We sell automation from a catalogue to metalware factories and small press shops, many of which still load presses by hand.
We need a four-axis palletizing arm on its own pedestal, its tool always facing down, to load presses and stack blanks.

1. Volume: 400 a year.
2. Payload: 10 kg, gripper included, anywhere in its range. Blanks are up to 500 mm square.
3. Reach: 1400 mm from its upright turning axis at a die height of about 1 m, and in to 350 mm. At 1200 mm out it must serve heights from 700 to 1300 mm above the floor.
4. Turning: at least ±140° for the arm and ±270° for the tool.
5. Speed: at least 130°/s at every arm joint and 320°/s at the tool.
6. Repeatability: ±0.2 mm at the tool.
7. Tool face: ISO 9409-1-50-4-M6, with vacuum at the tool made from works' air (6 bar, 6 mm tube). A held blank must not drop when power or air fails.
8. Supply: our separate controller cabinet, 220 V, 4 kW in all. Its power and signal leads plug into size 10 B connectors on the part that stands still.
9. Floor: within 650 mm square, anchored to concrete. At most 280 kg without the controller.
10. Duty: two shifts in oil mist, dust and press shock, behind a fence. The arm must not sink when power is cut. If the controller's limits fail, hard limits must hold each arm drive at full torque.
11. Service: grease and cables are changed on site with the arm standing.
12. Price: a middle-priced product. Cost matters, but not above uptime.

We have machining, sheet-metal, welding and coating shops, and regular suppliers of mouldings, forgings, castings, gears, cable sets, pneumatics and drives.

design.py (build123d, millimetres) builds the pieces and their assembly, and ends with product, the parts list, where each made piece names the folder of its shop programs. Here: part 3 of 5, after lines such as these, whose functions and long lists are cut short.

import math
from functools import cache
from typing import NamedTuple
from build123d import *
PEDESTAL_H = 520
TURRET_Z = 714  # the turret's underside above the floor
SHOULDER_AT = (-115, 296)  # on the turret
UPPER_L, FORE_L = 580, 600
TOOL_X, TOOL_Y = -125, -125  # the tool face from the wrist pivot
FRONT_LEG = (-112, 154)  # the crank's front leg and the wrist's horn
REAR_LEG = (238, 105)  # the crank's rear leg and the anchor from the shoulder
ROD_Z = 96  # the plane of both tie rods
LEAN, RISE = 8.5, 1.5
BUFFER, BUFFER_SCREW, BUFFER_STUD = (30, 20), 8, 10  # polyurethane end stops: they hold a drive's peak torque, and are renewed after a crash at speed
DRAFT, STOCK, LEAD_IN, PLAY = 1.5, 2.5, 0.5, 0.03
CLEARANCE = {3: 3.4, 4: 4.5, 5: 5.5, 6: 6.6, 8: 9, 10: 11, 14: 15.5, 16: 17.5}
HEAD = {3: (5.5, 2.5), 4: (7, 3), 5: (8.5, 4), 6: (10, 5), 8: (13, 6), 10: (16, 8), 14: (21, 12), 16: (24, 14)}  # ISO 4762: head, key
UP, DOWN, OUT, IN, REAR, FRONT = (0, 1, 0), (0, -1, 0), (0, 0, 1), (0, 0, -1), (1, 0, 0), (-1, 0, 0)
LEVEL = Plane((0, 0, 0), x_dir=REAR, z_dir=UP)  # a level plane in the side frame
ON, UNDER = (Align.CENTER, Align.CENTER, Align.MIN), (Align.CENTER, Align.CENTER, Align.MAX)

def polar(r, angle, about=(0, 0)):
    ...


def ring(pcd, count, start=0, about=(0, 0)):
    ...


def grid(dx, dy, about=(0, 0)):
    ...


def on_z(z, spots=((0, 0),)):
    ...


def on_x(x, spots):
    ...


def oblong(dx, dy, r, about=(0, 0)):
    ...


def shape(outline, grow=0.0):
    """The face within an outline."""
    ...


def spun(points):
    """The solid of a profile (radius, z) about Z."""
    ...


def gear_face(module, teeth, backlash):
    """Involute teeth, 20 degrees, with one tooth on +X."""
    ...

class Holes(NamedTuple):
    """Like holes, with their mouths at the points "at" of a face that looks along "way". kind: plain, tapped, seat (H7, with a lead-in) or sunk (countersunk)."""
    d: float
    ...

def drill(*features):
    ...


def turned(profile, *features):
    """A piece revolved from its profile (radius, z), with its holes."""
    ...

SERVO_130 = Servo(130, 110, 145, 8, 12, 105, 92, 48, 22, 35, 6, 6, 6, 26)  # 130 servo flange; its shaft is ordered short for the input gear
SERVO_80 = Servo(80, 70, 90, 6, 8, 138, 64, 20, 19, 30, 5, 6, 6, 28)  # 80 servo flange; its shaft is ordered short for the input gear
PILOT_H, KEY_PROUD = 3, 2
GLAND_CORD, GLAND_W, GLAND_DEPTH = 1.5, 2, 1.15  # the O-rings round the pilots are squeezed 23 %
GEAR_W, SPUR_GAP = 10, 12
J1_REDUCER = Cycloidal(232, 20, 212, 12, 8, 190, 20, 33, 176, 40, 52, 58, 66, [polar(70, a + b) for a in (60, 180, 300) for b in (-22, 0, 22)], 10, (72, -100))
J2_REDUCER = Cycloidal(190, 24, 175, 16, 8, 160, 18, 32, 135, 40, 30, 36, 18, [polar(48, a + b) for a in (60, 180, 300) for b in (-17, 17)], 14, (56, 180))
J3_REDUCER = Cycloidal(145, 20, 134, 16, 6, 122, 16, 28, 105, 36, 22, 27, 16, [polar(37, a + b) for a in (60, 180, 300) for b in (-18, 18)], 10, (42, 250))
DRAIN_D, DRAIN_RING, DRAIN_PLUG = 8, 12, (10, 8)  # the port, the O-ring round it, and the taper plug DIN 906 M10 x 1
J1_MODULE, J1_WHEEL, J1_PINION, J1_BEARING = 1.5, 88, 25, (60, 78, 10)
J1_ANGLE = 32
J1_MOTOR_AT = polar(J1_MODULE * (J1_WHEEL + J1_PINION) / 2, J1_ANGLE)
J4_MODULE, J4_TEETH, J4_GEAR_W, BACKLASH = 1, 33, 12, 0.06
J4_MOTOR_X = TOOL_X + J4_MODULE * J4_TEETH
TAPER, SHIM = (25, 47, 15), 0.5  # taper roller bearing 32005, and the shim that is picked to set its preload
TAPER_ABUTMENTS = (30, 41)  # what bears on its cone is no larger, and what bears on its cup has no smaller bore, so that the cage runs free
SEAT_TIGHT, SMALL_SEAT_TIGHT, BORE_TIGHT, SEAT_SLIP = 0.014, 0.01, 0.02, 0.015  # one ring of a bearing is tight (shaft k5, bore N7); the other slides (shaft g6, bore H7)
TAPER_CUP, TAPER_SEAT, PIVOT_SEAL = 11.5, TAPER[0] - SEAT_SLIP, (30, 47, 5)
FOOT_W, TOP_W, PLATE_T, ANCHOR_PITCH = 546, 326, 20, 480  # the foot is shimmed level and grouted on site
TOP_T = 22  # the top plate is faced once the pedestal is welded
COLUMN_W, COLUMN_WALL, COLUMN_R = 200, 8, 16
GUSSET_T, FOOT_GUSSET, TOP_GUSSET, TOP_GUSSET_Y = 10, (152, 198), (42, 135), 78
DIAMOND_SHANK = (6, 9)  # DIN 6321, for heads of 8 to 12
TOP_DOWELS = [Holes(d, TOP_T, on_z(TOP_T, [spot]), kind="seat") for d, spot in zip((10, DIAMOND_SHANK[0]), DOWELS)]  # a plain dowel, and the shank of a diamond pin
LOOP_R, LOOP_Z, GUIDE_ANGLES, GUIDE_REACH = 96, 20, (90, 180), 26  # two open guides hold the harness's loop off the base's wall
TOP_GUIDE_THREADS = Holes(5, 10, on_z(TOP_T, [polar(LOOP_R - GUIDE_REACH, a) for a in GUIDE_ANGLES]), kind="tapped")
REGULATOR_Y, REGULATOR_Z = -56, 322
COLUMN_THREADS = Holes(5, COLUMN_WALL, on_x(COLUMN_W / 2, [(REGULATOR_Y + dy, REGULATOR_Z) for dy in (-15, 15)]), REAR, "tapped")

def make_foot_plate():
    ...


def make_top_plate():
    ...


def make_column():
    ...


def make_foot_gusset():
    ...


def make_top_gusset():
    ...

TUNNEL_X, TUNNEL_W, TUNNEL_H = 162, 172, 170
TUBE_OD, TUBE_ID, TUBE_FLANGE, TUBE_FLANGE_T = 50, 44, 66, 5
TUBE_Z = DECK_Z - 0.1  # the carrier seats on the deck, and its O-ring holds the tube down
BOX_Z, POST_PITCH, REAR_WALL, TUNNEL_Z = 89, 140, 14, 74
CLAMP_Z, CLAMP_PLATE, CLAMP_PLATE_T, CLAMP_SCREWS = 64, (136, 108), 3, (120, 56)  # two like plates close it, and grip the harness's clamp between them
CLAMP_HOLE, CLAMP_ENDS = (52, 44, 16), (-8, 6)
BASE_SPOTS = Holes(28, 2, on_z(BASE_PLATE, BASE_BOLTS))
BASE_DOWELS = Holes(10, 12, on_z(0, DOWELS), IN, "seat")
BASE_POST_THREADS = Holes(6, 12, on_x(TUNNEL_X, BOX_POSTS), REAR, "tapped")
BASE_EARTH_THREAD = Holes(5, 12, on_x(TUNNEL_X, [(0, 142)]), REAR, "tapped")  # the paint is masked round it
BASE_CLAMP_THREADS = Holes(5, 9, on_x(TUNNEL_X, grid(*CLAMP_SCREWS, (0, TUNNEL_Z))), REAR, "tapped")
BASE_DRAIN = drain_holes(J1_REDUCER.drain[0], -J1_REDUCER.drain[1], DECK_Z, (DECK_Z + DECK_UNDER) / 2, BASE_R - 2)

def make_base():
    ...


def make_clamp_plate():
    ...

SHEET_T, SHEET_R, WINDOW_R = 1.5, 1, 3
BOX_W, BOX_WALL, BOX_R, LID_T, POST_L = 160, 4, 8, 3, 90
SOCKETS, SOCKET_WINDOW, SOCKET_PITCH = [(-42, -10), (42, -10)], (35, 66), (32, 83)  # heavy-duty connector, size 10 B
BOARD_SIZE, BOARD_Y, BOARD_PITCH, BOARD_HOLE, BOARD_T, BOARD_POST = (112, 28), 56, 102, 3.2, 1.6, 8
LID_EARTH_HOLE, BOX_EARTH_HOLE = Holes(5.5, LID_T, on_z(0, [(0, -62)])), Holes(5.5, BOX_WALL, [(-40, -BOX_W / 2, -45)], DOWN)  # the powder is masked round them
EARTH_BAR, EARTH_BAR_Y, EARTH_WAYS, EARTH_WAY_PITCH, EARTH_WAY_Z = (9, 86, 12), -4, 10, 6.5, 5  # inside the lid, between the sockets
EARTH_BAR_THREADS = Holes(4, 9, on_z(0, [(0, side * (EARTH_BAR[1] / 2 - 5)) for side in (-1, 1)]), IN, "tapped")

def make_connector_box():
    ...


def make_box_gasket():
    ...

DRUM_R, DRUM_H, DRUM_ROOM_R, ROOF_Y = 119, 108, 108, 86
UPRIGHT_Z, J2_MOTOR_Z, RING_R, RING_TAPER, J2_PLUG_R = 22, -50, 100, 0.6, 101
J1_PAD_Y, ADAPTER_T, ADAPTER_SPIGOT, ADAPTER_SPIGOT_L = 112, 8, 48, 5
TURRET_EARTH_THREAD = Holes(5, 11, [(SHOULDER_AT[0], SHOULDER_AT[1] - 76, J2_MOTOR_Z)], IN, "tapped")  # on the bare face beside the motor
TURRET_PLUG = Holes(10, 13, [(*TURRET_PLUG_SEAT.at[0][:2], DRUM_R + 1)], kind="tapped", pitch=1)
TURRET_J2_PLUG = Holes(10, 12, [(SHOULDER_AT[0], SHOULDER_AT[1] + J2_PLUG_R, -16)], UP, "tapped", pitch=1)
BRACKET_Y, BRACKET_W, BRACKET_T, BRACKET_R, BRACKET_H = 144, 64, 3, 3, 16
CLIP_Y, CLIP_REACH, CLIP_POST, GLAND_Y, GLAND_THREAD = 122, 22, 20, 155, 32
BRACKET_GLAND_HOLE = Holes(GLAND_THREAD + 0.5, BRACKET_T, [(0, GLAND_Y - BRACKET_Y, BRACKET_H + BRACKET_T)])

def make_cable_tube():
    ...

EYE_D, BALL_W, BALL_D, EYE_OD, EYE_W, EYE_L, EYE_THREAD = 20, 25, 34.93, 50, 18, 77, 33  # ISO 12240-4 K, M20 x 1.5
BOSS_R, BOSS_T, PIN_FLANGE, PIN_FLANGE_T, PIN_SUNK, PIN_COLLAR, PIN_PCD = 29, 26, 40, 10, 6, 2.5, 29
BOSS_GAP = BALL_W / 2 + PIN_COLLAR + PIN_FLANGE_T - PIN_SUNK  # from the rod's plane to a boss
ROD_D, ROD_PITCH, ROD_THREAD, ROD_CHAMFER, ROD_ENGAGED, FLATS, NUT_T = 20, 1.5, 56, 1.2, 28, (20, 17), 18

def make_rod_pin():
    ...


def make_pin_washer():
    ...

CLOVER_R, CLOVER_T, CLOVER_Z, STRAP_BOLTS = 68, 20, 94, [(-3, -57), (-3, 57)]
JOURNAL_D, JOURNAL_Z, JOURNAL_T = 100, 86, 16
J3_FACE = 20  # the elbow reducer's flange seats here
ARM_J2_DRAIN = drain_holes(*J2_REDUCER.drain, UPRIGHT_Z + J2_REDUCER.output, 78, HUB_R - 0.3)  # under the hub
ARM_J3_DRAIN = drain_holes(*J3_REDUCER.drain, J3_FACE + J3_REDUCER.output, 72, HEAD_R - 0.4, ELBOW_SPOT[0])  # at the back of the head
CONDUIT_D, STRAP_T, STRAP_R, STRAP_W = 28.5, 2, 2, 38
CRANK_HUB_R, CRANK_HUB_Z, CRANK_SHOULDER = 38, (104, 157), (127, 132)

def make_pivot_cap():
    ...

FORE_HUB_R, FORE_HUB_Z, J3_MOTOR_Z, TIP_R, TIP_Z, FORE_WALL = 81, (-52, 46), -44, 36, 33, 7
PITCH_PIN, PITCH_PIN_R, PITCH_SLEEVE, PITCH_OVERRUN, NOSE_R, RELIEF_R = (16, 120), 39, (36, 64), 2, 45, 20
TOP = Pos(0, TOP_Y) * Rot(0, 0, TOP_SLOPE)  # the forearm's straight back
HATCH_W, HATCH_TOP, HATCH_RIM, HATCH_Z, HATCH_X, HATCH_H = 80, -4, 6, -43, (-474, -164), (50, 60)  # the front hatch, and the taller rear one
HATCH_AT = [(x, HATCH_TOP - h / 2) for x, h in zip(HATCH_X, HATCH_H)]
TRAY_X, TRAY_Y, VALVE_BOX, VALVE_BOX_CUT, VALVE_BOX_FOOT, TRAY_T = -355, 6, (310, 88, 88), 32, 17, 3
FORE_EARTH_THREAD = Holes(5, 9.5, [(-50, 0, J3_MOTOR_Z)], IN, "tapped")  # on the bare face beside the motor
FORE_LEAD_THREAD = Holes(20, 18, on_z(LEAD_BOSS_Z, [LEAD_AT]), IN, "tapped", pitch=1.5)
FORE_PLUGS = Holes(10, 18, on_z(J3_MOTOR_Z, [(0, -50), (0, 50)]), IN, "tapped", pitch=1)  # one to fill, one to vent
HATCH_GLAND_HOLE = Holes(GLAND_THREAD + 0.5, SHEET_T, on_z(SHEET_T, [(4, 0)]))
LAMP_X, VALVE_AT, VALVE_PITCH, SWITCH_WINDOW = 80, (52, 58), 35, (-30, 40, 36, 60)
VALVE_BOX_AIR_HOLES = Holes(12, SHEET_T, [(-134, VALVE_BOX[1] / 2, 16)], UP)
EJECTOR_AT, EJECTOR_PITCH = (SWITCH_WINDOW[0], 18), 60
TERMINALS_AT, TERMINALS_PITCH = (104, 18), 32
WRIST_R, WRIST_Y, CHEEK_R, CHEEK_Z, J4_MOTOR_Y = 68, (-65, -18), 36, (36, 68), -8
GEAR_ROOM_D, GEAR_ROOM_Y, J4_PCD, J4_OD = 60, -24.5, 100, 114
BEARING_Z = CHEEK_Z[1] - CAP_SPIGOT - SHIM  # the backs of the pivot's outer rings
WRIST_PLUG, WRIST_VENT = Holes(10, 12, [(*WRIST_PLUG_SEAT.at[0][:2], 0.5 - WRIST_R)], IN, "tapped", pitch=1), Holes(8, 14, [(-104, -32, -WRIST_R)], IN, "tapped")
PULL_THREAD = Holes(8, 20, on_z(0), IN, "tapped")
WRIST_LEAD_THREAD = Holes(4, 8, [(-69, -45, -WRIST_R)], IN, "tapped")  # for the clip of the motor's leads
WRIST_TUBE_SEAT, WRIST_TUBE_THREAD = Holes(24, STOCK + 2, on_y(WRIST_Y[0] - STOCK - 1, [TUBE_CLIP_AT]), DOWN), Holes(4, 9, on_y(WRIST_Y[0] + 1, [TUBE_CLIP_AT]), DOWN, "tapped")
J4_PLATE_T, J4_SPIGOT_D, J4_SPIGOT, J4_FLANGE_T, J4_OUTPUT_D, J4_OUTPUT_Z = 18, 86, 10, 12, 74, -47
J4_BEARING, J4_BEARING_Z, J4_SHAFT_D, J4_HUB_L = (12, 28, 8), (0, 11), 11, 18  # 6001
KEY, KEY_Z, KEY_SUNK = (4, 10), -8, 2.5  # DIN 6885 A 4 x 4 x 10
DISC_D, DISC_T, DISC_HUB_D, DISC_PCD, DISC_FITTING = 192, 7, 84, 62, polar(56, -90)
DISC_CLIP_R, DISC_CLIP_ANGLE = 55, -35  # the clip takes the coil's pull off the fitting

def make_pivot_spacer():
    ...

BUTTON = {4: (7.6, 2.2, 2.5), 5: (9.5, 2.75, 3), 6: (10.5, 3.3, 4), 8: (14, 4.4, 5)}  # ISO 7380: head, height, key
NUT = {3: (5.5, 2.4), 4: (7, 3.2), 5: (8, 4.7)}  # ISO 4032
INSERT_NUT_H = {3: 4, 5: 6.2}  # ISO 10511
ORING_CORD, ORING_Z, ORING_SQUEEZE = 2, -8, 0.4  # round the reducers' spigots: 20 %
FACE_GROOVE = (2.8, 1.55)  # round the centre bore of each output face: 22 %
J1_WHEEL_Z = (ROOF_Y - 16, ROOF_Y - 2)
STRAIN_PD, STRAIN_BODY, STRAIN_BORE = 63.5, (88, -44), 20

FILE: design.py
PLUG_L, PLUG_RING_T, SOCKET_FLANGE, EJECTOR_H, VALVE_T, VALVE_H, OUTLET_L = 8, 1, 4, 22, 18, 27, 17
LUG_T, LUG_L, CLIP_T, CLIP_EYE, LEAD_EYE = 0.8, 17.8, 1.6, (8, 0, 3.8), (10, 0, 6.2)
WRIST_LEADS, LEAD_GLAND_L = {"wrist motor": -2, "wrist encoder": 2.5}, 24  # their places side by side in gland and clip
CHECK_VALVE_L, MOTOR_SEAL, GUIDE_FOOT_T = 26, (12, 5), 3.5  # a motor's oil seal: how much larger than its shaft, and its width
GLAND_BORE, GLAND_L, GLAND_AF, GLAND_IN, GLAND_NUT_T, UNION_Z = 25, 32, 36, 10, 6, (3, 12)
ELBOW_R, ELBOW_L, BRANCH_X, BRANCH_L, BRANCH_BORE = 24, 60, 36, 38, 21  # the elbow motor's plug passes the branch
ELBOW_Z = UNION_Z[1] + ELBOW_R
BUSH, HARNESS_D, HARNESS_BAND, HARNESS_LEGS = (40, 30, 52, 2), 25, 2.8, 2.2  # the bush's bore, length and flange; the clip's bore, its band with the lining, and its two legs
PLUG_REACH, PLUG_DROP = 46, 44  # the shoulder motor's angled plug
AIR_D, FITTING_Z, FITTING_L = 6, 9, 18
SPIGOT_PLAY, TERMINALS_SEAT, GROMMET_FLANGE = 0.05, 9, {12: 16, 16: 21}
# Each lead of the harness: its diameter and its place in the bundle; the arm's leads have a second place, in the conduit
HARNESS = {"waist motor": (8, (-7.5, 2)), "waist encoder": (5, (-4.5, 8)), "shoulder motor": (9, (-4, -6)), "shoulder encoder": (5, (2.5, -3)), "turret earth": (3.5, (-1, 0)),
           "elbow motor": (7, (8.5, 0), (-2, -4.5)), "elbow encoder": (5, (7, 6.5), (-4.5, 3.5)), "forearm earth": (3.5, (2.5, 2), (-6.5, -1)),
           "wrist motor": (5, (2.5, -9), (0, 6)), "wrist encoder": (4, (-1, 4), (0.5, 1)), "valve box": (5, (7, -6), (5, 3)), "air": (AIR_D, (1.5, 8.5), (4.5, -2.5))}
CLAMP_SPREAD = 1.6
VALVE_OUTLETS, VALVE_INLET, VALVE_EXHAUSTS = (Holes(5, 4, [(x, side * VALVE_H / 2, VALVE_T / 2) for x in row], (0, side, 0), "tapped") for side, row in ((-1, (-8, 8)), (1, (0,)), (1, (-11, 11))))


def hexagon(af, low, high):
    return Solid.extrude(Face(Wire.make_polygon(on_z(low, ring(af / math.cos(math.pi / 6), 6)))), (0, 0, high - low))


def block(size, at, r):
    return Solid.extrude(Pos(*at) * shape(oblong(*size[:2], r)), (0, 0, size[2]))


def rod_along(way, d, start, length):
    return Solid.make_cylinder(d / 2, length, Plane(start, z_dir=way))


def joined(bodies, less=()):
    with BuildPart() as piece:
        add(list(bodies))
        if less:
            add(list(less), mode=Mode.SUBTRACT)
    return piece.part


def sleeve(bore, od, low, high):
    return turned([(bore / 2, low), (od / 2, low), (od / 2, high), (bore / 2, high)])


def shank(d, length):
    return [(0, -length), (d / 2 - 0.5, -length), (d / 2, 0.5 - length)]


@cache
def cap_screw(d, length):
    head, key = HEAD[d]
    return joined([spun([*shank(d, length), (d / 2, 0), (head / 2, 0), (head / 2, 0.9 * d), (head / 2 - 0.1 * d, d), (0, d)])], [hexagon(key, 0.45 * d, d)])


@cache
def button_screw(d, length):
    head, high, key = BUTTON[d]
    return joined([spun([*shank(d, length), (d / 2, 0), (head / 2, 0), (head / 2, 0.15 * high), (0.38 * head, 0.75 * high, d / 2), (0.22 * head, high), (0, high)])], [hexagon(key, 0.3 * high, high)])


@cache
def sunk_screw(d, length):
    return joined([spun([*shank(d, length), (d / 2, -0.62 * d), (1.12 * d, 0), (0, 0)])], [hexagon(0.6 * d, -0.45 * d, 0)])


def set_screw(d, length):
    return joined([spun([(0, -length), (0.35 * d, -length), (d / 2, 0.15 * d - length), (d / 2, 0), (0, 0)])], [hexagon(d / 2, -0.5 * d, 0)])


@cache
def nut(d, af, high):
    cone = spun([(d / 2, 0), (af / 2, 0), (0.6 * af, 0.06 * af), (0.6 * af, high - 0.06 * af), (af / 2, high), (d / 2, high)])
    bar = hexagon(af, 0, high)
    with BuildPart() as piece:
        add(bar)
        add(cone, mode=Mode.INTERSECT)
    return piece.part


def insert_nut(d):
    af, high = NUT[d]
    return joined([nut(d, af, high), spun([(d / 2, high), (0.47 * af, high), (0.4 * af, INSERT_NUT_H[d]), (d / 2, INSERT_NUT_H[d])])])


def lip_seal(bore, od, w):
    """DIN 3760 A; the lip faces +z."""
    r, h = bore / 2, (od - bore) / 2
    return turned([(r + 0.22 * w, 0), (r + 0.93 * h, 0), (r + h, 0.1 * w), (r + h, w), (r + 0.74 * h, w), (r + 0.74 * h, 0.28 * w), (r + 0.33 * w, 0.28 * w), (r + 0.36 * w, 0.9 * w), (r + 0.2 * w, 0.95 * w), (r, 0.72 * w), (r + 0.2 * w, 0.28 * w)])


def o_ring(bore, cord=ORING_CORD):
    with BuildPart() as piece:
        Torus((bore + cord) / 2, cord / 2)
    return piece.part


def spigot_ring(reducer):
    return o_ring(reducer.spigot_d - 2 * (ORING_CORD - ORING_SQUEEZE))


def face_ring_d(bore):
    return bore + 6


def face_groove(ring_d, low):
    return sleeve(ring_d - 0.4, ring_d - 0.4 + 2 * FACE_GROOVE[0], low, low + FACE_GROOVE[1])


def ball_rings(bore, od, w, balls):
    """A ball bearing: the inner ring with its balls, and the outer ring."""
    mid, r = (bore + od) / 4, (od - bore) * 0.14
    inner = joined([sleeve(bore, 2 * mid - 1.2 * r, 0, w), *[Pos(x, y, w / 2) * Solid.make_sphere(r) for x, y in ring(2 * mid, balls)]])
    return inner, joined([sleeve(2 * mid + 1.2 * r, od, 0, w)], [Pos(0, 0, w / 2) * Solid.make_torus(mid, r + 0.03)])


def make_taper_cup():
    return turned([(18.7, 0), (TAPER[1] / 2 - 0.5, 0), (TAPER[1] / 2, 0.5), (TAPER[1] / 2, TAPER_CUP), (22, TAPER_CUP)])


def make_taper_cone():
    cone = spun([(TAPER[0] / 2, 0), (14.9, 0), (14.9, 2), (14.4, 2), (16.7, 12.2), (18.4, 12.2), (18.4, TAPER[2]), (TAPER[0] / 2, TAPER[2])])
    roller = Pos(16.75, 0, 2.3) * Rot(0, 14, 0) * Solid.make_cone(2.42, 2.76, 9.8)
    return joined([cone, *[Rot(0, 0, 360 * k / 19) * roller for k in range(19)]])


def make_rod_end():
    """The ball's bore lies along z, the shank toward +x."""
    eye = spun([(0, 1.5 - EYE_W / 2), (19, 1.5 - EYE_W / 2), (19.5, -EYE_W / 2), (EYE_OD / 2, -EYE_W / 2, 3), (EYE_OD / 2, EYE_W / 2, 3), (19.5, EYE_W / 2), (19, EYE_W / 2 - 1.5), (0, EYE_W / 2 - 1.5)])
    neck = Plane.YZ * spun([(0, 20), (8, 20), (13, 28), (13.75, EYE_L - 10), (0, EYE_L - 10)])
    return joined([eye, neck, Plane.YZ * hexagon(30, EYE_L - 10, EYE_L)], [Solid.make_sphere(BALL_D / 2 + 0.03), rod_along(FRONT, ROD_D, (EYE_L, 0, 0), EYE_THREAD)])


def make_rod_ball():
    with BuildPart() as ball:
        Sphere(BALL_D / 2)
        Box(BALL_D + 1, BALL_D + 1, BALL_W, mode=Mode.INTERSECT)
        Hole(EYE_D / 2)
    return ball.part


# A servo motor: its flange lies on z = 0, the shaft points to +z, and the plugs to +x.
def servo_room(m):
    """The bore of the housing: its diameter, and where the stator starts and ends."""
    return m.side - 12, -m.flange - 6, 8 + m.brake - m.body


def power_plug(m):
    """Where the power lead leaves its plug."""
    return (m.side / 2 + 0.3 * m.side, 0, 0.2 * m.side - m.body)


def encoder_plug(m):
    return (m.cap_d / 2 + 0.22 * m.side, 0, -m.body - m.cap / 2)


def motor_screws(m):
    return Holes(CLEARANCE[m.screw], m.flange, on_z(-m.flange, ring(m.pcd, 4, 45)), IN)


def screw_reliefs(m):
    notch, length = HEAD[m.screw][0] / 2 + 1.5, m.body + m.cap
    return [block((30, 30, length), (x + math.copysign(15 - notch, x), y + math.copysign(15 - notch, y), -m.flange - length), notch - 0.5) for x, y, _ in motor_screws(m).at]


def servo_housing(m):
    shell, reliefs = block((m.side, m.side, m.body), (0, 0, -m.body), 0.07 * m.side), screw_reliefs(m)
    grooves = [Rot(0, 0, a) * block((2.4, 2, 0.55 * m.body), (m.side / 2, y * m.side, -m.flange - 4 - 0.55 * m.body), 0.5) for a in (0, 90, 180, 270) for y in (-0.16, 0, 0.16) if m.brake]
    bore = spun([(0, PILOT_H), (m.shaft_d / 2 + 2.05, PILOT_H), (m.shaft_d / 2 + 2.05, -m.flange), (servo_room(m)[0] / 2, -m.flange), (servo_room(m)[0] / 2, 4 - m.body), (5.05, 4 - m.body), (5.05, -m.body), (0, -m.body)])
    plug = rod_along(FRONT, 0.24 * m.side, power_plug(m), 0.3 * m.side + 1)
    with BuildPart() as housing:
        add([shell, plug])
        Cylinder(m.pilot / 2 - PLAY, PILOT_H, align=ON)
        add([bore, *reliefs, *grooves], mode=Mode.SUBTRACT)
        drill(motor_screws(m), Holes(m.shaft_d + 4 + MOTOR_SEAL[0], MOTOR_SEAL[1], on_z(PILOT_H)))
    return housing.part


def servo_seal(m):
    """It sits in the pilot with its lip toward the gear room, and keeps the grease from brake and encoder."""
    return lip_seal(m.shaft_d + 4, m.shaft_d + 4 + MOTOR_SEAL[0], MOTOR_SEAL[1])


def servo_stator(m):
    bore, front, back = servo_room(m)
    return joined([sleeve(0.58 * m.side, bore, back, front)], [rod_along(OUT, 0.07 * m.side, (x, y, back), front - back) for x, y in ring(0.72 * m.side, 12)])


def servo_brake(m):
    return sleeve(10.2, servo_room(m)[0], 4 - m.body, m.brake - m.body)


def servo_encoder(m):
    cap = block((m.cap_d, m.cap_d, m.cap), (0, 0, -m.body - m.cap), 0.42 * m.cap_d if m.brake else 4)
    return joined([cap, rod_along(FRONT, 0.17 * m.side, encoder_plug(m), 0.22 * m.side + 1)], [rod_along(IN, 0.7 * m.cap_d, (0, 0, -m.body), m.cap - 4), *screw_reliefs(m)])


def shaft_thread(m):
    return Holes(m.end_screw, 16, on_z(m.shaft), kind="tapped")


def servo_rotor(m):
    _, front, back = servo_room(m)
    r, core, end = m.shaft_d / 2, 0.29 * m.side - 0.6, -m.body - m.cap + 7
    shaft = spun([(0, end), (0.3 * m.cap_d, end), (0.3 * m.cap_d, end + 2), (5, end + 2), (5, back), (core, back), (core, front), (r + 2, front), (r + 2, m.shoulder), (r, m.shoulder), (r, m.shaft), (0, m.shaft)])
    key = Pos(r - 2, -m.key / 2, m.shoulder + 1) * Solid.make_box(2 + KEY_PROUD, m.key, m.shaft - m.shoulder - 2)
    return joined([shaft, key], [rod_along(IN, m.end_screw, (0, 0, m.shaft), shaft_thread(m).depth)])


def input_gear(m, teeth, start, width):
    """Keyed on the motor's shaft, in the motor's frame."""
    r = m.shaft_d / 2
    hub = spun([(0, m.shoulder), (r + 6, m.shoulder), (r + 6, m.shaft + 4), (7, m.shaft + 4), (7, start), (0, start)])
    bore = spun([(0, 0), (r, 0), (r, m.shaft + 0.5), (3.3, m.shaft + 0.5), (3.3, start + width), (0, start + width)])
    return joined([hub, Solid.extrude(Pos(0, 0, start) * teeth, (0, 0, width))], [bore, Pos(0, -m.key / 2, 0) * Solid.make_box(r + KEY_PROUD + 0.3, m.key, m.shaft + 0.5)])


def sun_start(reducer, face, motor_face):
    return face - reducer.spigot - SPUR_GAP - motor_face


def case_screws(c, start):
    return Holes(CLEARANCE[c.screw], c.flange, on_z(c.flange, ring(c.pcd, c.count, start)))


def carrier_threads(c):
    return Holes(c.bolt, 23, on_z(c.output, c.bolts), kind="tapped")


def reducer_case(c, start):
    """The pin ring with its flange; the cycloidal discs and main bearings lie between it and the carrier."""
    r, inner, groove = c.spigot_d / 2 - SPIGOT_PLAY, c.output_d / 2 + 0.1, ORING_CORD - ORING_SQUEEZE - SPIGOT_PLAY
    return turned([(inner, -c.spigot), (r - 1, -c.spigot), (r, 1 - c.spigot), (r, ORING_Z - 1.4), (r - groove, ORING_Z - 1.4), (r - groove, ORING_Z + 1.4), (r, ORING_Z + 1.4), (r, 0), (c.od / 2, 0),
                   (c.od / 2, c.flange - 1), (c.od / 2 - 1, c.flange), (r - 1, c.flange), (r - 1, c.nose), (inner, c.nose), (inner, 12), (inner + 4, 12), (inner + 4, -4), (inner, -4)], case_screws(c, start))


def reducer_carrier(c, journal=0):
    """The carrier with its three eccentric shafts and their spur gears."""
    r, back = c.output_d / 2 - SPIGOT_PLAY, -c.spigot
    body = spun([(c.bore / 2, back), (r, back), (r, -3.9), (r + 4, -3.9), (r + 4, 11.9), (r, 11.9), (r, c.output - 0.8), (r - 0.8, c.output), (c.bore / 2, c.output)])
    shafts = [rod_along(IN, 0.4 * c.planets, (x, y, back + 1), SPUR_GAP + 1.5) for x, y in ring(2 * c.planets, 3)]
    gears = [rod_along(OUT, 2 * c.planets - c.sun - 0.6, (x, y, back - SPUR_GAP), GEAR_W) for x, y in ring(2 * c.planets, 3)]
    seats = [rod_along(IN, 0.5 * c.planets, (x, y, c.output), 5) for x, y in ring(2 * c.planets, 3)] + [rod_along(OUT, journal + 0.1, (0, 0, back), 10)] * bool(journal)
    port = [Pos(*polar(*c.drain)) * part for part in (rod_along(OUT, DRAIN_D, (0, 0, back), c.output - back), face_groove(DRAIN_RING, c.output - FACE_GROOVE[1]))]
    return joined([body, *shafts, *gears], [face_groove(face_ring_d(c.bore), c.output - FACE_GROOVE[1]), *seats, *port] + [rod_along(IN, c.bolt, p, carrier_threads(c).depth) for p in carrier_threads(c).at])


def make_centre_gear():
    """Z up from the turret's underside."""
    c, r = J1_REDUCER, J1_BEARING[0] / 2
    tube = spun([(c.bore / 2, c.spigot - 9.9), (r, c.spigot - 9.9), (r, c.spigot + 0.1), (c.sun / 2, c.spigot + 0.1), (c.sun / 2, ROOF_Y), (r + SEAT_TIGHT / 2, ROOF_Y), (r + SEAT_TIGHT / 2, ROOF_Y + J1_BEARING[2]), (c.bore / 2, ROOF_Y + J1_BEARING[2])])
    wheel = Solid.extrude(Pos(0, 0, J1_WHEEL_Z[0]) * Face(gear_face(J1_MODULE, J1_WHEEL, BACKLASH).outer_wire(), [Wire.make_circle(r)]), (0, 0, J1_WHEEL_Z[1] - J1_WHEEL_Z[0]))
    return joined([tube, wheel])


# The strain-wave unit, z up from the wrist housing's underside.
STRAIN_TOP, STRAIN_FACE = J4_SPIGOT - J4_PLATE_T, -J4_PLATE_T - J4_FLANGE_T
STRAIN_SCREWS = Holes(5.5, J4_FLANGE_T, on_z(STRAIN_FACE, ring(J4_PCD, 6, 30)), IN)
STRAIN_THREADS = Holes(5, 11, on_z(J4_OUTPUT_Z, ring(DISC_PCD, 8, 22.5)), IN, "tapped")


def make_strain_case():
    r, out = STRAIN_PD / 2, J4_OUTPUT_D / 2 + 0.1
    return turned([(r + 0.1, STRAIN_TOP), (r + 0.1, -J4_PLATE_T), (r + 2, -J4_PLATE_T), (r + 2, -33), (out, -33), (out, -36), (out + 3, -39), (out, -42), (out, STRAIN_BODY[1]), (STRAIN_BODY[0] / 2, STRAIN_BODY[1]), (STRAIN_BODY[0] / 2, STRAIN_FACE),
                   (J4_OD / 2 - 1, STRAIN_FACE), (J4_OD / 2 - 0.5, STRAIN_FACE + 0.5), (J4_OD / 2 - 0.5, -J4_PLATE_T), (J4_SPIGOT_D / 2 - PLAY, -J4_PLATE_T), (J4_SPIGOT_D / 2 - PLAY, STRAIN_TOP)], STRAIN_SCREWS)


def make_strain_output():
    """The flexspline on the inner ring of the crossed roller bearing."""
    r, out = STRAIN_PD / 2 - 0.2, J4_OUTPUT_D / 2
    cup = spun([(r - 1, STRAIN_TOP), (r - 1, -29), (r - 3, -31), (20, -31), (20, -28), (STRAIN_BORE / 2, -28), (STRAIN_BORE / 2, J4_OUTPUT_Z), (out - PLAY, J4_OUTPUT_Z), (out - PLAY, -42), (out + 3, -39), (out, -36), (out, -33.2), (20, -33.2), (20, -32), (r - 2.5, -32), (r, -29.5), (r, STRAIN_TOP)])
    return joined([cup], [face_groove(face_ring_d(STRAIN_BORE), J4_OUTPUT_Z)] + [rod_along(OUT, STRAIN_THREADS.d, p, STRAIN_THREADS.depth) for p in STRAIN_THREADS.at])


def make_wave_generator():
    r = STRAIN_PD / 2 - 1.3
    plug = spun([(J4_SHAFT_D / 2, -J4_HUB_L), (r, -J4_HUB_L), (r, STRAIN_TOP - 0.3), (r - 2, STRAIN_TOP - 0.3), (r - 2, -13), (r - 6, -13), (r - 6, STRAIN_TOP - 0.3), (12.5, STRAIN_TOP - 0.3), (12.5, -2), (8, -2), (8, 0), (J4_SHAFT_D / 2, 0)])
    return joined([plug, *[Pos(x, y, -12) * Solid.make_sphere(2.2) for x, y in ring(2 * r - 8, 23)]], [Pos(0, -KEY[0] / 2, -J4_HUB_L) * Solid.make_box(J4_SHAFT_D / 2 + 1.8, KEY[0], J4_HUB_L)])


def make_key():
    with BuildPart() as key:
        with BuildSketch(Plane.YZ):
            SlotOverall(KEY[1], KEY[0], rotation=90)
        extrude(amount=KEY[0])
    return key.part


def make_buffer():
    return turned([*shank(BUFFER_SCREW, BUFFER_STUD), (BUFFER_SCREW / 2, 0), (BUFFER[0] / 2, 0), (BUFFER[0] / 2, BUFFER[1], 3), (0, BUFFER[1])])


def make_grease_plug():
    return joined([spun([*shank(10, PLUG_L), (5, 0), (7, 0), (7, 3), (0, 3)])], [hexagon(5, -2, 3)])


def dowel(d, length, tight=0.0):
    r = (d + tight) / 2
    return turned([(0, 0), (d / 2 - 0.8, 0), (r, 1.5), (r, length - 1.5), (d / 2 - 0.8, length), (0, length)])


def make_drain_plug():
    d, length = DRAIN_PLUG
    return joined([spun([*shank(d, length), (d / 2, -0.5), (d / 2 - 0.5, 0), (0, 0)])], [hexagon(5, -4, 0)])


def make_pitch_stop_pin():
    """DIN 7979 D: the puller's thread lies at z = 0, and a flat lets the air out of the blind hole."""
    d, length = PITCH_PIN
    blank = dowel(d, length, SEAT_TIGHT)
    with BuildPart() as pin:
        add(blank)
        with Locations((-d + 0.2, 0, 0)):
            Box(d, d, length, align=ON, mode=Mode.SUBTRACT)
        drill(PULL_THREAD)
    return pin.part


def make_loop_guide():
    """The harness runs along x; it is pushed in from above, and can turn and slide. The foot lies toward +y."""
    with BuildPart() as guide:
        with BuildSketch(Plane.YZ):
            with Locations((0, LOOP_Z - 2)):
                RectangleRounded(HARNESS_D + 10, 2 * LOOP_Z - 4, 2)
            with Locations((0, LOOP_Z)):
                Circle(HARNESS_D / 2 + 2, mode=Mode.SUBTRACT)
                Rectangle(HARNESS_D - 3, LOOP_Z, align=(Align.CENTER, Align.MIN), mode=Mode.SUBTRACT)
        extrude(amount=8, both=True)
        with BuildSketch():
            with Locations((0, GUIDE_REACH / 2)):
                RectangleRounded(16, GUIDE_REACH + 14, 3)
            with Locations((0, GUIDE_REACH)):
                Circle(CLEARANCE[5] / 2, mode=Mode.SUBTRACT)
        extrude(amount=GUIDE_FOOT_T)
    return guide.part


def make_tube_bush():
    bore, length, flange, t = BUSH
    return turned([(bore / 2, 1.5 - t), (bore / 2 + 1.5, -t), (flange / 2, -t), (flange / 2, 0), (TUBE_ID / 2, 0), (TUBE_ID / 2, length - t - 1.2), (TUBE_ID / 2 - 0.5, length - t), (bore / 2, length - t)])


def make_harness_clip():
    """A lined P-clip; the harness runs along y, and the legs lie toward -x under z = 0."""
    r = HARNESS_D / 2 + HARNESS_BAND
    legs = block((CLIP_REACH + 7.5, 15, HARNESS_LEGS), (-CLIP_REACH / 2 - 3.75, 0, -HARNESS_LEGS), 2)
    return joined([legs, rod_along(UP, 2 * r, (0, -8.7, -r - 0.1), 17.4)], [rod_along(UP, HARNESS_D, (0, -8.7, -r - 0.1), 17.4), rod_along(IN, 6.4, (-CLIP_REACH, 0, 0), HARNESS_LEGS)])


def diamond_pin(d, high):
    """DIN 6321 form C: its head stands on z = 0 and bears toward +x and -x; the shank is n6."""
    r, length = DIAMOND_SHANK[0] / 2, DIAMOND_SHANK[1]
    pin = turned([(0, -length), (r - 0.5, -length), (r + 0.01, 1 - length), (r + 0.01, 0), (d / 2, 0), (d / 2, high - 2.5), (d / 2 - 0.8, high), (0, high)])
    return joined([pin], [Rot(0, 0, a) * Pos(0.36 * d, -d / 2, 0) * Solid.make_box(d, d, high) for a in (60, 120, 240, 300)])


def make_box_post():
    return joined([hexagon(10, 0, POST_L), rod_along(IN, 6, (0, 0, 0), 10)], [rod_along(IN, 6, (0, 0, POST_L), 12)])


def make_earth_lug():
    """Its wire leaves toward +x."""
    return joined([rod_along(OUT, 9.5, (0, 0, 0), LUG_T), block((8, 4, LUG_T), (6, 0, 0), 0.5), rod_along(REAR, 4.9, (7, 0, 2.5), LUG_L - 7)], [rod_along(OUT, 5.3, (0, 0, 0), LUG_T)])


def earth_way(k):
    return (k - (EARTH_WAYS - 1) / 2) * EARTH_WAY_PITCH


def make_earth_bar():
    """Each way is a cross hole under a screw of its own."""
    with BuildPart() as bar:
        Box(*EARTH_BAR, align=ON)
        with Locations((0, 0, EARTH_BAR[2])), GridLocations(0, EARTH_WAY_PITCH, 1, EARTH_WAYS):
            Cylinder(2.75, 3, align=ON)
            with Locations((0, 0, 2)):
                Box(6, 0.8, 1, align=ON, mode=Mode.SUBTRACT)
        drill(Holes(4.3, EARTH_BAR[0], on_x(EARTH_BAR[0] / 2, [(earth_way(k), EARTH_WAY_Z) for k in range(EARTH_WAYS)]), REAR), EARTH_BAR_THREADS._replace(depth=EARTH_BAR[2]))
    return bar.part


def p_clip(eye, bore):
    """What it holds runs along y."""
    start = Vector(eye) - (0, 4, 0)
    return joined([block((eye[0] + 4, 8, CLIP_T), (eye[0] / 2 - 2, 0, 0), 1), rod_along(UP, 2 * eye[2] - 0.2, start, 8)], [rod_along(OUT, 4.3, (0, 0, 0), CLIP_T), rod_along(UP, bore, start, 8)])


def make_lead_gland():
    """Two shells and a split nut, so that it closes round leads that have their plugs on."""
    dome = spun([(0, 0), (10.5, 0), (10.5, LEAD_GLAND_L, 4), (0, LEAD_GLAND_L)])
    ways = [rod_along(OUT, 0.9 * HARNESS[name][0], (0, y, 0), LEAD_GLAND_L) for name, y in WRIST_LEADS.items()]
    return joined([rod_along(IN, FORE_LEAD_THREAD.d, (0, 0, 0), GLAND_IN), hexagon(24, 0, 5), hexagon(24, 9, 17), dome], [rod_along(OUT, 14, (0, 0, -GLAND_IN), GLAND_IN + 10), *ways])


def standoff(d, af, length):
    return joined([hexagon(af, 0, length)], [rod_along(OUT, d, (0, 0, 0), length)])


def make_socket(columns, rows, pin):
    """A bulkhead housing with its insert and two locking levers."""
    bodies = [block((43, 93, SOCKET_FLANGE), (0, 0, 0), 4), block((43, 73, 25), (0, 0, 2), 5), block((SOCKET_WINDOW[0] - 1, SOCKET_WINDOW[1] - 2, 15), (0, 0, -13), 3)]
    bodies += [Plane.YZ * Solid.extrude(Pos(0, 0, x) * shape([(side * 20, 14, 6), (side * 33, 30, 4)]), (0, 0, 2.5)) for side in (-1, 1) for x in (-23.9, 21.4)]
    bodies += [rod_along(REAR, 6, (-22, side * 33, 30), 44) for side in (-1, 1)]
    mouth = block((35, 56, 14), (0, 0, 14), 3).cut(*[rod_along(OUT, pin, place.position + (0, 0, 14), 9) for place in GridLocations(27 / columns, 48 / rows, columns, rows).local_locations])
    return joined(bodies, [mouth, *[rod_along(OUT, 4.5, (x, y, 0), SOCKET_FLANGE) for x, y in grid(*SOCKET_PITCH)]])


def make_air_bulkhead():
    return joined([hexagon(17, 0, 5), spun([(0, -14), (7, -14), (7, 12), (5.5, 12), (5.5, 15), (0, 15)])], [rod_along(OUT, AIR_D, (0, 0, -14), 29)])


def make_air_fitting():
    """An elbow; its tube leaves toward -x."""
    bodies = [hexagon(10, 0, 3), spun([(0, -4), (2.5, -4), (2.5, 0), (4.5, 0), (4.5, 15), (0, 15)]), rod_along(FRONT, 11, (6, 0, FITTING_Z), FITTING_L + 6)]
    return joined(bodies, [rod_along(OUT, 2.4, (0, 0, -4), FITTING_Z + 4), rod_along(FRONT, 6, (2, 0, FITTING_Z), FITTING_L + 2)])


def make_regulator():
    """Its bracket lies on z = 0, and y is up."""
    body = LEVEL * Pos(0, -26, 0) * spun([(0, -86), (5, -86), (5, -78), (15, -76), (16, -26), (20, -26), (20, 8), (0, 8)])
    parts = [block((44, 16, 3), (0, 0, 0), 3), block((18, 14, 12), (0, -1, 1), 2), body, rod_along(REAR, 16, (-26, -10, 26), 52), rod_along(OUT, 24, (0, -10, 40), 18)]
    return joined(parts, [rod_along(OUT, 5.5, (x, 0, 0), 3) for x in (-15, 15)] + [rod_along(REAR, AIR_D, (-26, -10, 26), 52)] + [rod_along(OUT, 9.5, (x, 0, 3), 60) for x in (-15, 15)] + [rod_along(DOWN, 10, (0, 8, 26), 12)])


def make_regulator_knob():
    return joined([LEVEL * Pos(0, -26, 8) * spun([(0, -10), (5, -10), (5, 0), (11, 0), (11, 6), (15, 6), (14, 28, 2), (0, 28)])])


def make_valve():
    """The mounting face lies on z = 0; the inlet and both exhausts look to +y."""
    ports = [rod_along(-Vector(h.way), h.d, p, h.depth) for h in (VALVE_OUTLETS, VALVE_INLET, VALVE_EXHAUSTS) for p in h.at]
    return joined([block((44, VALVE_H, VALVE_T), (0, 0, 0), 1), block((5, 22, VALVE_T - 2), (-24, 0, 1), 1)], ports + [rod_along(OUT, 3.3, (side * VALVE_PITCH / 2, 9, 0), VALVE_T) for side in (-1, 1)])


def make_valve_fitting():
    return joined([hexagon(10, 0, 5), spun([(0, -3.5), (2.5, -3.5), (2.5, 0), (4.9, 0), (4.9, OUTLET_L), (0, OUTLET_L)])], [rod_along(OUT, 2.4, (0, 0, -3.5), 8), rod_along(OUT, AIR_D, (0, 0, 3), OUTLET_L)])


def make_check_valve():
    """It screws into the valve's outlet, and lets air pass only toward its tube. Ball and spring lie in the wide part of its bore"""
    body = spun([(0, -3.5), (2.5, -3.5), (2.5, 0), (4.9, 0), (4.9, CHECK_VALVE_L), (0, CHECK_VALVE_L)])
    return joined([hexagon(10, 0, 12), body], [rod_along(OUT, 2.4, (0, 0, -3.5), 8), rod_along(OUT, AIR_D, (0, 0, 3), CHECK_VALVE_L)])


def make_valve_silencer():
    return joined([hexagon(8, 0, 3), rod_along(IN, 5, (0, 0, 0), 3.5)], [rod_along(OUT, 2.4, (0, 0, -3.5), 5), rod_along(IN, 6, (0, 0, 3), 0.5)])


def make_valve_coil():
    return joined([block((38, 26, VALVE_T - 1), (41, 0, 0.5), 1), block((22, 22, VALVE_T - 3), (47, -23, 1.5), 2), rod_along(REAR, 11, (59, 0, VALVE_T / 2), 4)])


def make_ejector():
    bodies = [block((72, 20, EJECTOR_H), (0, 0, 0), 2), block((30, 30, 44), (0, 7, EJECTOR_H - 1), 3), block((22, 3, 14), (0, 22.5, 46), 1)]
    return joined(bodies, [rod_along(OUT, 3.4, (side * EJECTOR_PITCH / 2, 0, 0), EJECTOR_H) for side in (-1, 1)])


def make_lamp():
    return turned([(0, -34), (10, -34), (10, -14), (11, -14), (11, 0), (24, 0), (24, 22), (0, 22)])


def make_lamp_cap():
    return turned([(0, 22), (24.5, 22), (24.5, 33, 4), (0, 35)])


def make_conduit_gland():
    outside = [rod_along(IN, GLAND_THREAD, (0, 0, 0), GLAND_IN), hexagon(GLAND_AF, 0, 6), rod_along(OUT, 35, (0, 0, 0), GLAND_L)]
    return joined(outside, [rod_along(OUT, GLAND_BORE, (0, 0, -GLAND_IN), GLAND_IN + GLAND_L), rod_along(IN, CONDUIT_D + 0.5, (0, 0, GLAND_L), 16)])


def make_conduit_nipple():
    return joined([rod_along(OUT, GLAND_THREAD, (0, 0, -GLAND_IN), GLAND_IN + UNION_Z[1] - 2), hexagon(GLAND_AF, 0, UNION_Z[0])], [rod_along(OUT, GLAND_BORE, (0, 0, -GLAND_IN), GLAND_IN + UNION_Z[1])])


def make_conduit_elbow():
    """A swept elbow on a union nut, with a branch at 45 degrees on the outside of its bend."""
    bends = [Solid.revolve(Pos(0, 0, UNION_Z[1]) * Face(Wire.make_circle(d / 2)), 90, Axis((ELBOW_R, 0, UNION_Z[1]), UP)) for d in (31, GLAND_BORE)]
    branch, bore = (rod_along((-1, 0, 1), d, (BRANCH_X, 0, ELBOW_Z), BRANCH_L) for d in (BRANCH_BORE + 5, BRANCH_BORE))
    outside = [rod_along(OUT, 38, (0, 0, UNION_Z[0]), UNION_Z[1] - UNION_Z[0]), bends[0], rod_along(REAR, 35, (ELBOW_R, 0, ELBOW_Z), ELBOW_L - ELBOW_R), branch]
    ways = [rod_along(IN, GLAND_THREAD, (0, 0, UNION_Z[1] - 2), UNION_Z[1]), rod_along(OUT, GLAND_BORE, (0, 0, 0), UNION_Z[1]), bends[1], rod_along(REAR, GLAND_BORE, (ELBOW_R, 0, ELBOW_Z), ELBOW_L), bore]
    return joined(outside, [*ways, rod_along(FRONT, CONDUIT_D + 0.5, (ELBOW_L, 0, ELBOW_Z), 14)])

def make_shoulder_motor():
    """The housing with its terminal box and the angled plug, whose lead leaves toward -y."""
    x, _, z = power_plug(SERVO_130)
    plug = [rod_along(REAR, 27, (x, 0, z), PLUG_REACH), Pos(x + PLUG_REACH, 0, z) * Rot(0, 0, 45) * Solid.make_sphere(15), rod_along(DOWN, 25, (x + PLUG_REACH, 0, z), PLUG_DROP)]
    return joined([servo_housing(SERVO_130), block((22, 42, 42), (SERVO_130.side / 2 + 9, 0, z - 21), 3), *plug])


def make_terminal_strip():
    wells = [rod_along(IN, 4, (x, y, 14), 4) for x in (-22, -9, -3, 3, 9, 22) for y in (-4, 4)]
    holes = [rod_along(OUT, d, (side * TERMINALS_PITCH / 2, 0, z), 14) for side in (-1, 1) for d, z in ((3.4, 0), (6.5, TERMINALS_SEAT))]
    return joined([block((50, 16, 14), (0, 0, 0), 1)], wells + holes)


def make_harness_clamp():
    """Slit to each hole, so that it opens round the leads; the clamp plates lie in its groove."""
    with BuildPart() as clamp:
        for low, high, lip in ((CLAMP_ENDS[0], 0, 4), (0, CLAMP_PLATE_T, 0), (CLAMP_PLATE_T, CLAMP_ENDS[1], 4)):
            with BuildSketch(Plane.XY.offset(low)):
                RectangleRounded(CLAMP_HOLE[0] + 2 * lip, CLAMP_HOLE[1] + 2 * lip, CLAMP_HOLE[2] + lip)
            extrude(amount=high - low)
        for d, (u, v), *_ in HARNESS.values():
            with Locations((-CLAMP_SPREAD * u, CLAMP_SPREAD * v)):
                Hole(0.45 * d)
    return clamp.part


def grommet(hole):
    bore, lip, wall = hole / 2 - 2, GROMMET_FLANGE[hole] / 2, SHEET_T
    with BuildPart() as rubber:
        with Locations((0, 0, 1), (0, 0, -wall - 1)):
            Cylinder(lip, 2)
        fillet(rubber.edges(), 0.8)
        with Locations((0, 0, -wall / 2)):
            Cylinder(hole / 2, wall)
            Cylinder(bore, wall + 4, mode=Mode.SUBTRACT)
        fillet(rubber.edges().filter_by(GeomType.CIRCLE).filter_by(lambda edge: abs(edge.radius - bore) < 0.01), 0.4)
    return rubber.part


# ---------------------------------------------------------------- where everything stands
FLIP = Rot(180, 0, 0)
BASE = Pos(0, 0, PEDESTAL_H)
BOX = BASE * Plane.YZ.location * Pos(0, BOX_Z, TUNNEL_X + POST_L + LID_T)
BOARD = BOX * Pos(0, BOARD_Y, -LID_T - BOARD_POST) * Rot(0, 180, 0)
REGULATOR = Plane.YZ.location * Pos(REGULATOR_Y, PLATE_T + REGULATOR_Z, COLUMN_W / 2)
CLAMP = BASE * Plane.YZ.location * Pos(0, CLAMP_Z, TUNNEL_X)
BAR = BOX * Pos(0, EARTH_BAR_Y, -LID_T) * Rot(0, 180, 0)
GUIDES = [BASE * Rot(0, 0, a + 90) * Pos(0, -LOOP_R) for a in GUIDE_ANGLES]
COLUMN, TOP_PLATE = Pos(0, 0, PLATE_T), Pos(0, 0, PEDESTAL_H - TOP_T)
WAIST = Pos(0, 0, TURRET_Z)
TURRET = WAIST * Plane.XZ.location
J1_GEAR, J1_ADAPTER = WAIST * FLIP, WAIST * Pos(*J1_MOTOR_AT, J1_PAD_Y)
J1_MOTOR, J1_ROTOR = (J1_ADAPTER * Pos(0, 0, ADAPTER_T) * Rot(0, 0, a) * FLIP for a in (90, J1_ANGLE))
SHOULDER = TURRET * Pos(*SHOULDER_AT)
BRACKET_AT = TURRET * Pos(0, BRACKET_Y, UPRIGHT_Z - 2)
HARNESS_CLIP, GLAND = TURRET * Pos(0, CLIP_Y, UPRIGHT_Z - 2 + BRACKET_H - CLIP_POST), BRACKET_AT * Pos(BRACKET_GLAND_HOLE.at[0])
J2_CASE, J2_MOTOR = SHOULDER * Pos(0, 0, UPRIGHT_Z), SHOULDER * Pos(0, 0, J2_MOTOR_Z)
ARM = SHOULDER * Rot(0, 0, 90 - LEAN)
CLOVER = ARM * Pos(0, 0, CLOVER_Z)
STRAP_AT = CLOVER * Pos(STRAP_BOLTS[0][0], 0, CLOVER_T) * Rot(0, 0, 90)
HEAD_AT = ARM * Pos(UPPER_L, 0)
JOURNAL_AT = HEAD_AT * Pos(0, 0, JOURNAL_Z)
CRANK = HEAD_AT * Rot(0, 0, LEAN - 90)
FORE = CRANK * Rot(0, 0, -RISE)
J3_CASE, J3_MOTOR = FORE * Pos(0, 0, J3_FACE), FORE * Pos(0, 0, J3_MOTOR_Z) * Rot(0, 0, 180)
HATCHES = [FORE * TOP * Pos(*at, HATCH_Z) * FLIP for at in HATCH_AT]
NIPPLE = HATCHES[1] * Pos(HATCH_GLAND_HOLE.at[0])
ELBOW_FITTING = NIPPLE * Rot(0, 0, -15)
BRANCH = ELBOW_FITTING * Pos(BRANCH_X, 0, ELBOW_Z) * Rot(0, -45, 0)
TRAY = FORE * TOP * Pos(TRAY_X, TRAY_Y) * LEVEL.location
HOOD = TRAY * Pos(0, 0, TRAY_T)
VALVE = HOOD * Plane((VALVE_AT[0], VALVE_BOX[1] / 2, VALVE_AT[1]), x_dir=FRONT, z_dir=UP).location
VALVE_ELBOW = VALVE * Plane(VALVE_INLET.at[0], x_dir=FRONT, z_dir=UP).location
WRIST = FORE * Pos(-FORE_L, 0) * Rot(0, 0, RISE)
J4, DISC = (WRIST * Pos(TOOL_X, y) * LEVEL.location for y in (WRIST_Y[0], TOOL_Y))
J4_MOTOR, J4_ROTOR = (WRIST * Pos(J4_MOTOR_X, J4_MOTOR_Y) * LEVEL.location * Rot(0, 0, a) * FLIP for a in (180, 0))
TUBE_CLIPS = [WRIST * Pos(WRIST_TUBE_THREAD.at[0]) * LEVEL.location * Rot(0, 0, -40) * FLIP, DISC * Rot(0, 0, DISC_CLIP_ANGLE) * Pos(DISC_CLIP_R, 0, DISC_T)]
LEAD_GLAND, LEAD_CLIP = FORE * Pos(FORE_LEAD_THREAD.at[0]) * FLIP, WRIST * Pos(WRIST_LEAD_THREAD.at[0]) * Rot(0, 0, 50) * FLIP
DISC_ELBOW = DISC * Pos(*DISC_FITTING, DISC_T) * Rot(0, 0, 180)
EARTHS = [BOX * Pos(LID_EARTH_HOLE.at[0]) * Pos(0, 0, -LID_T) * FLIP,
          *[frame * Plane(hole.at[0], x_dir=wire, z_dir=hole.way).location for frame, hole, wire in ((BASE, BASE_EARTH_THREAD, DOWN), (TURRET, TURRET_EARTH_THREAD, REAR), (FORE, FORE_EARTH_THREAD, UP))],
          BOX * Plane(Vector(BOX_EARTH_HOLE.at[0]) + (0, BOX_WALL, 0), x_dir=IN, z_dir=UP).location]
PLUGS = [frame * place for frame, port in ((TURRET, TURRET_PLUG), (TURRET, TURRET_J2_PLUG), (FORE, FORE_PLUGS), (WRIST, WRIST_PLUG)) for place in port.places()]
DRAINS = [frame * holes[-1].places(-0.5)[0] for frame, holes in ((BASE, BASE_DRAIN), (ARM, ARM_J2_DRAIN), (ARM, ARM_J3_DRAIN))]
CARRIERS = [(J1_GEAR, J1_REDUCER), (ARM * Pos(0, 0, UPRIGHT_Z), J2_REDUCER), (HEAD_AT * Pos(0, 0, J3_FACE), J3_REDUCER)]
MOTOR_SEAL_AT = Pos(0, 0, PILOT_H - MOTOR_SEAL[1])
# The four eyes: on the anchor, the crank's rear leg, its front leg and the horn.
EYES = [frame * Pos(*leg, ROD_Z) for frame, leg in ((SHOULDER, REAR_LEG), (CRANK, REAR_LEG), (CRANK, FRONT_LEG), (WRIST, FRONT_LEG))]
PINS = [eye * turn * Pos(0, 0, -BOSS_GAP - PIN_SUNK) for eye, turn in zip(EYES, (Location(), Rot(0, 180, 0), Rot(0, 180, 0), Location()))]
ROD_ENDS = [eye * Rot(0, 0, a) for eye, a in zip(EYES, (90 - LEAN, 270 - LEAN, 180 - RISE, -RISE))]
PIVOT_SIDES = [WRIST, WRIST * FLIP]
CAPS = [CRANK * Pos(0, 0, CRANK_HUB_Z[1]) * Rot(0, 0, 90), *(side * Pos(0, 0, CHEEK_Z[1]) for side in PIVOT_SIDES)]
TAPERS = [CRANK * Pos(0, 0, CRANK_SHOULDER[0]) * FLIP, CRANK * Pos(0, 0, CRANK_SHOULDER[1]), *(side * Pos(0, 0, BEARING_Z) * FLIP for side in PIVOT_SIDES)]
SEALS = [CRANK * Pos(0, 0, CRANK_HUB_Z[0] + 0.5), *(side * Pos(0, 0, CHEEK_Z[0]) for side in PIVOT_SIDES)]
J1_PINION_Z, J2_SUN_Z, J3_SUN_Z = J1_PAD_Y + ADAPTER_T - J1_WHEEL_Z[1], sun_start(J2_REDUCER, UPRIGHT_Z, J2_MOTOR_Z), sun_start(J3_REDUCER, J3_FACE, J3_MOTOR_Z)
J1_PINION_W = J1_WHEEL_Z[1] - J1_WHEEL_Z[0]


def fitted(frame, holes, piece, height=0.0):
    """A copy of the piece in each of the holes; a screw sits on the floor of a counterbore."""
    return [frame * place * piece for place in holes.places(height - (holes.counterbore[1] if holes.counterbore else 0))]


def point(frame, x=0.0, y=0.0, z=0.0):
    return [round(v, 3) for v in (frame * Pos(x, y, z)).position]


def heading(frame, x, y, z):
    return [round(v, 4) for v in ((frame * Pos(x, y, z)).position - frame.position).normalized()]


if __name__ == "__main__":
    foot_gusset, top_gusset, rod_pin, pin_washer, pivot_cap, pivot_spacer = make_foot_gusset(), make_top_gusset(), make_rod_pin(), make_pin_washer(), make_pivot_cap(), make_pivot_spacer()
    rod_end, rod_ball, taper_cup, taper_cone, pivot_seal = make_rod_end(), make_rod_ball(), make_taper_cup(), make_taper_cone(), lip_seal(*PIVOT_SEAL)
    buffer, grease_plug, plug_ring, earth_lug, box_post, board_post = make_buffer(), make_grease_plug(), sleeve(10.2, 14, 0, PLUG_RING_T), make_earth_lug(), make_box_post(), standoff(3, 5.5, BOARD_POST)
    motor_ring, pivot_shim, face_sunk = o_ring(SERVO_80.pilot, GLAND_CORD), sleeve(TAPER_ABUTMENTS[1], TAPER[1] - 0.1, 0, SHIM), FACE_GROOVE[1] - ORING_CORD / 2
    motor_80, stator_80, brake_80, encoder_80, rotor_80, seal_80 = (part(SERVO_80) for part in (servo_housing, servo_stator, servo_brake, servo_encoder, servo_rotor, servo_seal))
    centre_rings, input_rings, air_grommet = ball_rings(*J1_BEARING, 24), ball_rings(*J4_BEARING, 8), grommet(VALVE_BOX_AIR_HOLES.d)
    box_gasket, earth_nut, gland_nut = make_box_gasket(), insert_nut(5), nut(GLAND_THREAD, GLAND_AF, GLAND_NUT_T)
    clamp_plate, loop_guide, drain_plug, drain_ring, tube_clip = make_clamp_plate(), make_loop_guide(), make_drain_plug(), o_ring(DRAIN_RING), p_clip(CLIP_EYE, AIR_D - 0.2)
    assembly = Compound(children=[
        Location() * make_foot_plate(),  # Foot plate-1
        COLUMN * make_column(),  # Column-1
        *[Rot(0, 0, a) * Pos(COLUMN_W / 2, GUSSET_T / 2, PLATE_T) * Rot(90, 0, 0) * foot_gusset for a in (0, 90, 180, 270)],  # Foot gusset
        *[Rot(0, 0, a) * Pos(COLUMN_W / 2, y - GUSSET_T / 2, PEDESTAL_H - TOP_T) * Rot(-90, 0, 0) * top_gusset for a in (0, 180) for y in (-TOP_GUSSET_Y, TOP_GUSSET_Y)],  # Top gusset
        TOP_PLATE * make_top_plate(),  # Top plate-1
        REGULATOR * make_regulator(),  # Filter regulator-1
        REGULATOR * make_regulator_knob(),  # Regulator knob-1
        *fitted(COLUMN, COLUMN_THREADS, cap_screw(5, 10), 3),  # Regulator screw
        TOP_PLATE * TOP_DOWELS[0].places(-14)[0] * dowel(10, 24),  # Base dowel-1
        TOP_PLATE * TOP_DOWELS[1].places()[0] * diamond_pin(BASE_DOWELS.d, 10),  # Diamond pin-1
        *[frame * loop_guide for frame in GUIDES],  # Loop guide
        *fitted(TOP_PLATE, TOP_GUIDE_THREADS, cap_screw(5, 10), GUIDE_FOOT_T),  # Guide screw
        BASE * make_base(),  # Base-1
        *fitted(BASE, BASE_SPOTS, cap_screw(16, 40), -BASE_SPOTS.depth),  # Base screw
        BASE * Pos(0, 0, TUBE_Z) * make_cable_tube(),  # Cable tube-1
        BASE * Pos(0, 0, TUBE_Z - TUBE_FLANGE_T) * make_tube_bush(),  # Tube bush-1
        CLAMP * make_harness_clamp(),  # Harness clamp-1
        *[CLAMP * side * clamp_plate for side in (Location(), Pos(0, 0, CLAMP_PLATE_T) * Rot(0, 180, 0))],  # Clamp plate
        *fitted(BASE, BASE_CLAMP_THREADS, button_screw(5, 10), CLAMP_PLATE_T),  # Clamp screw
        *fitted(BASE, BASE_POST_THREADS, box_post),  # Box post
        BOX * make_connector_box(),  # Connector box-1
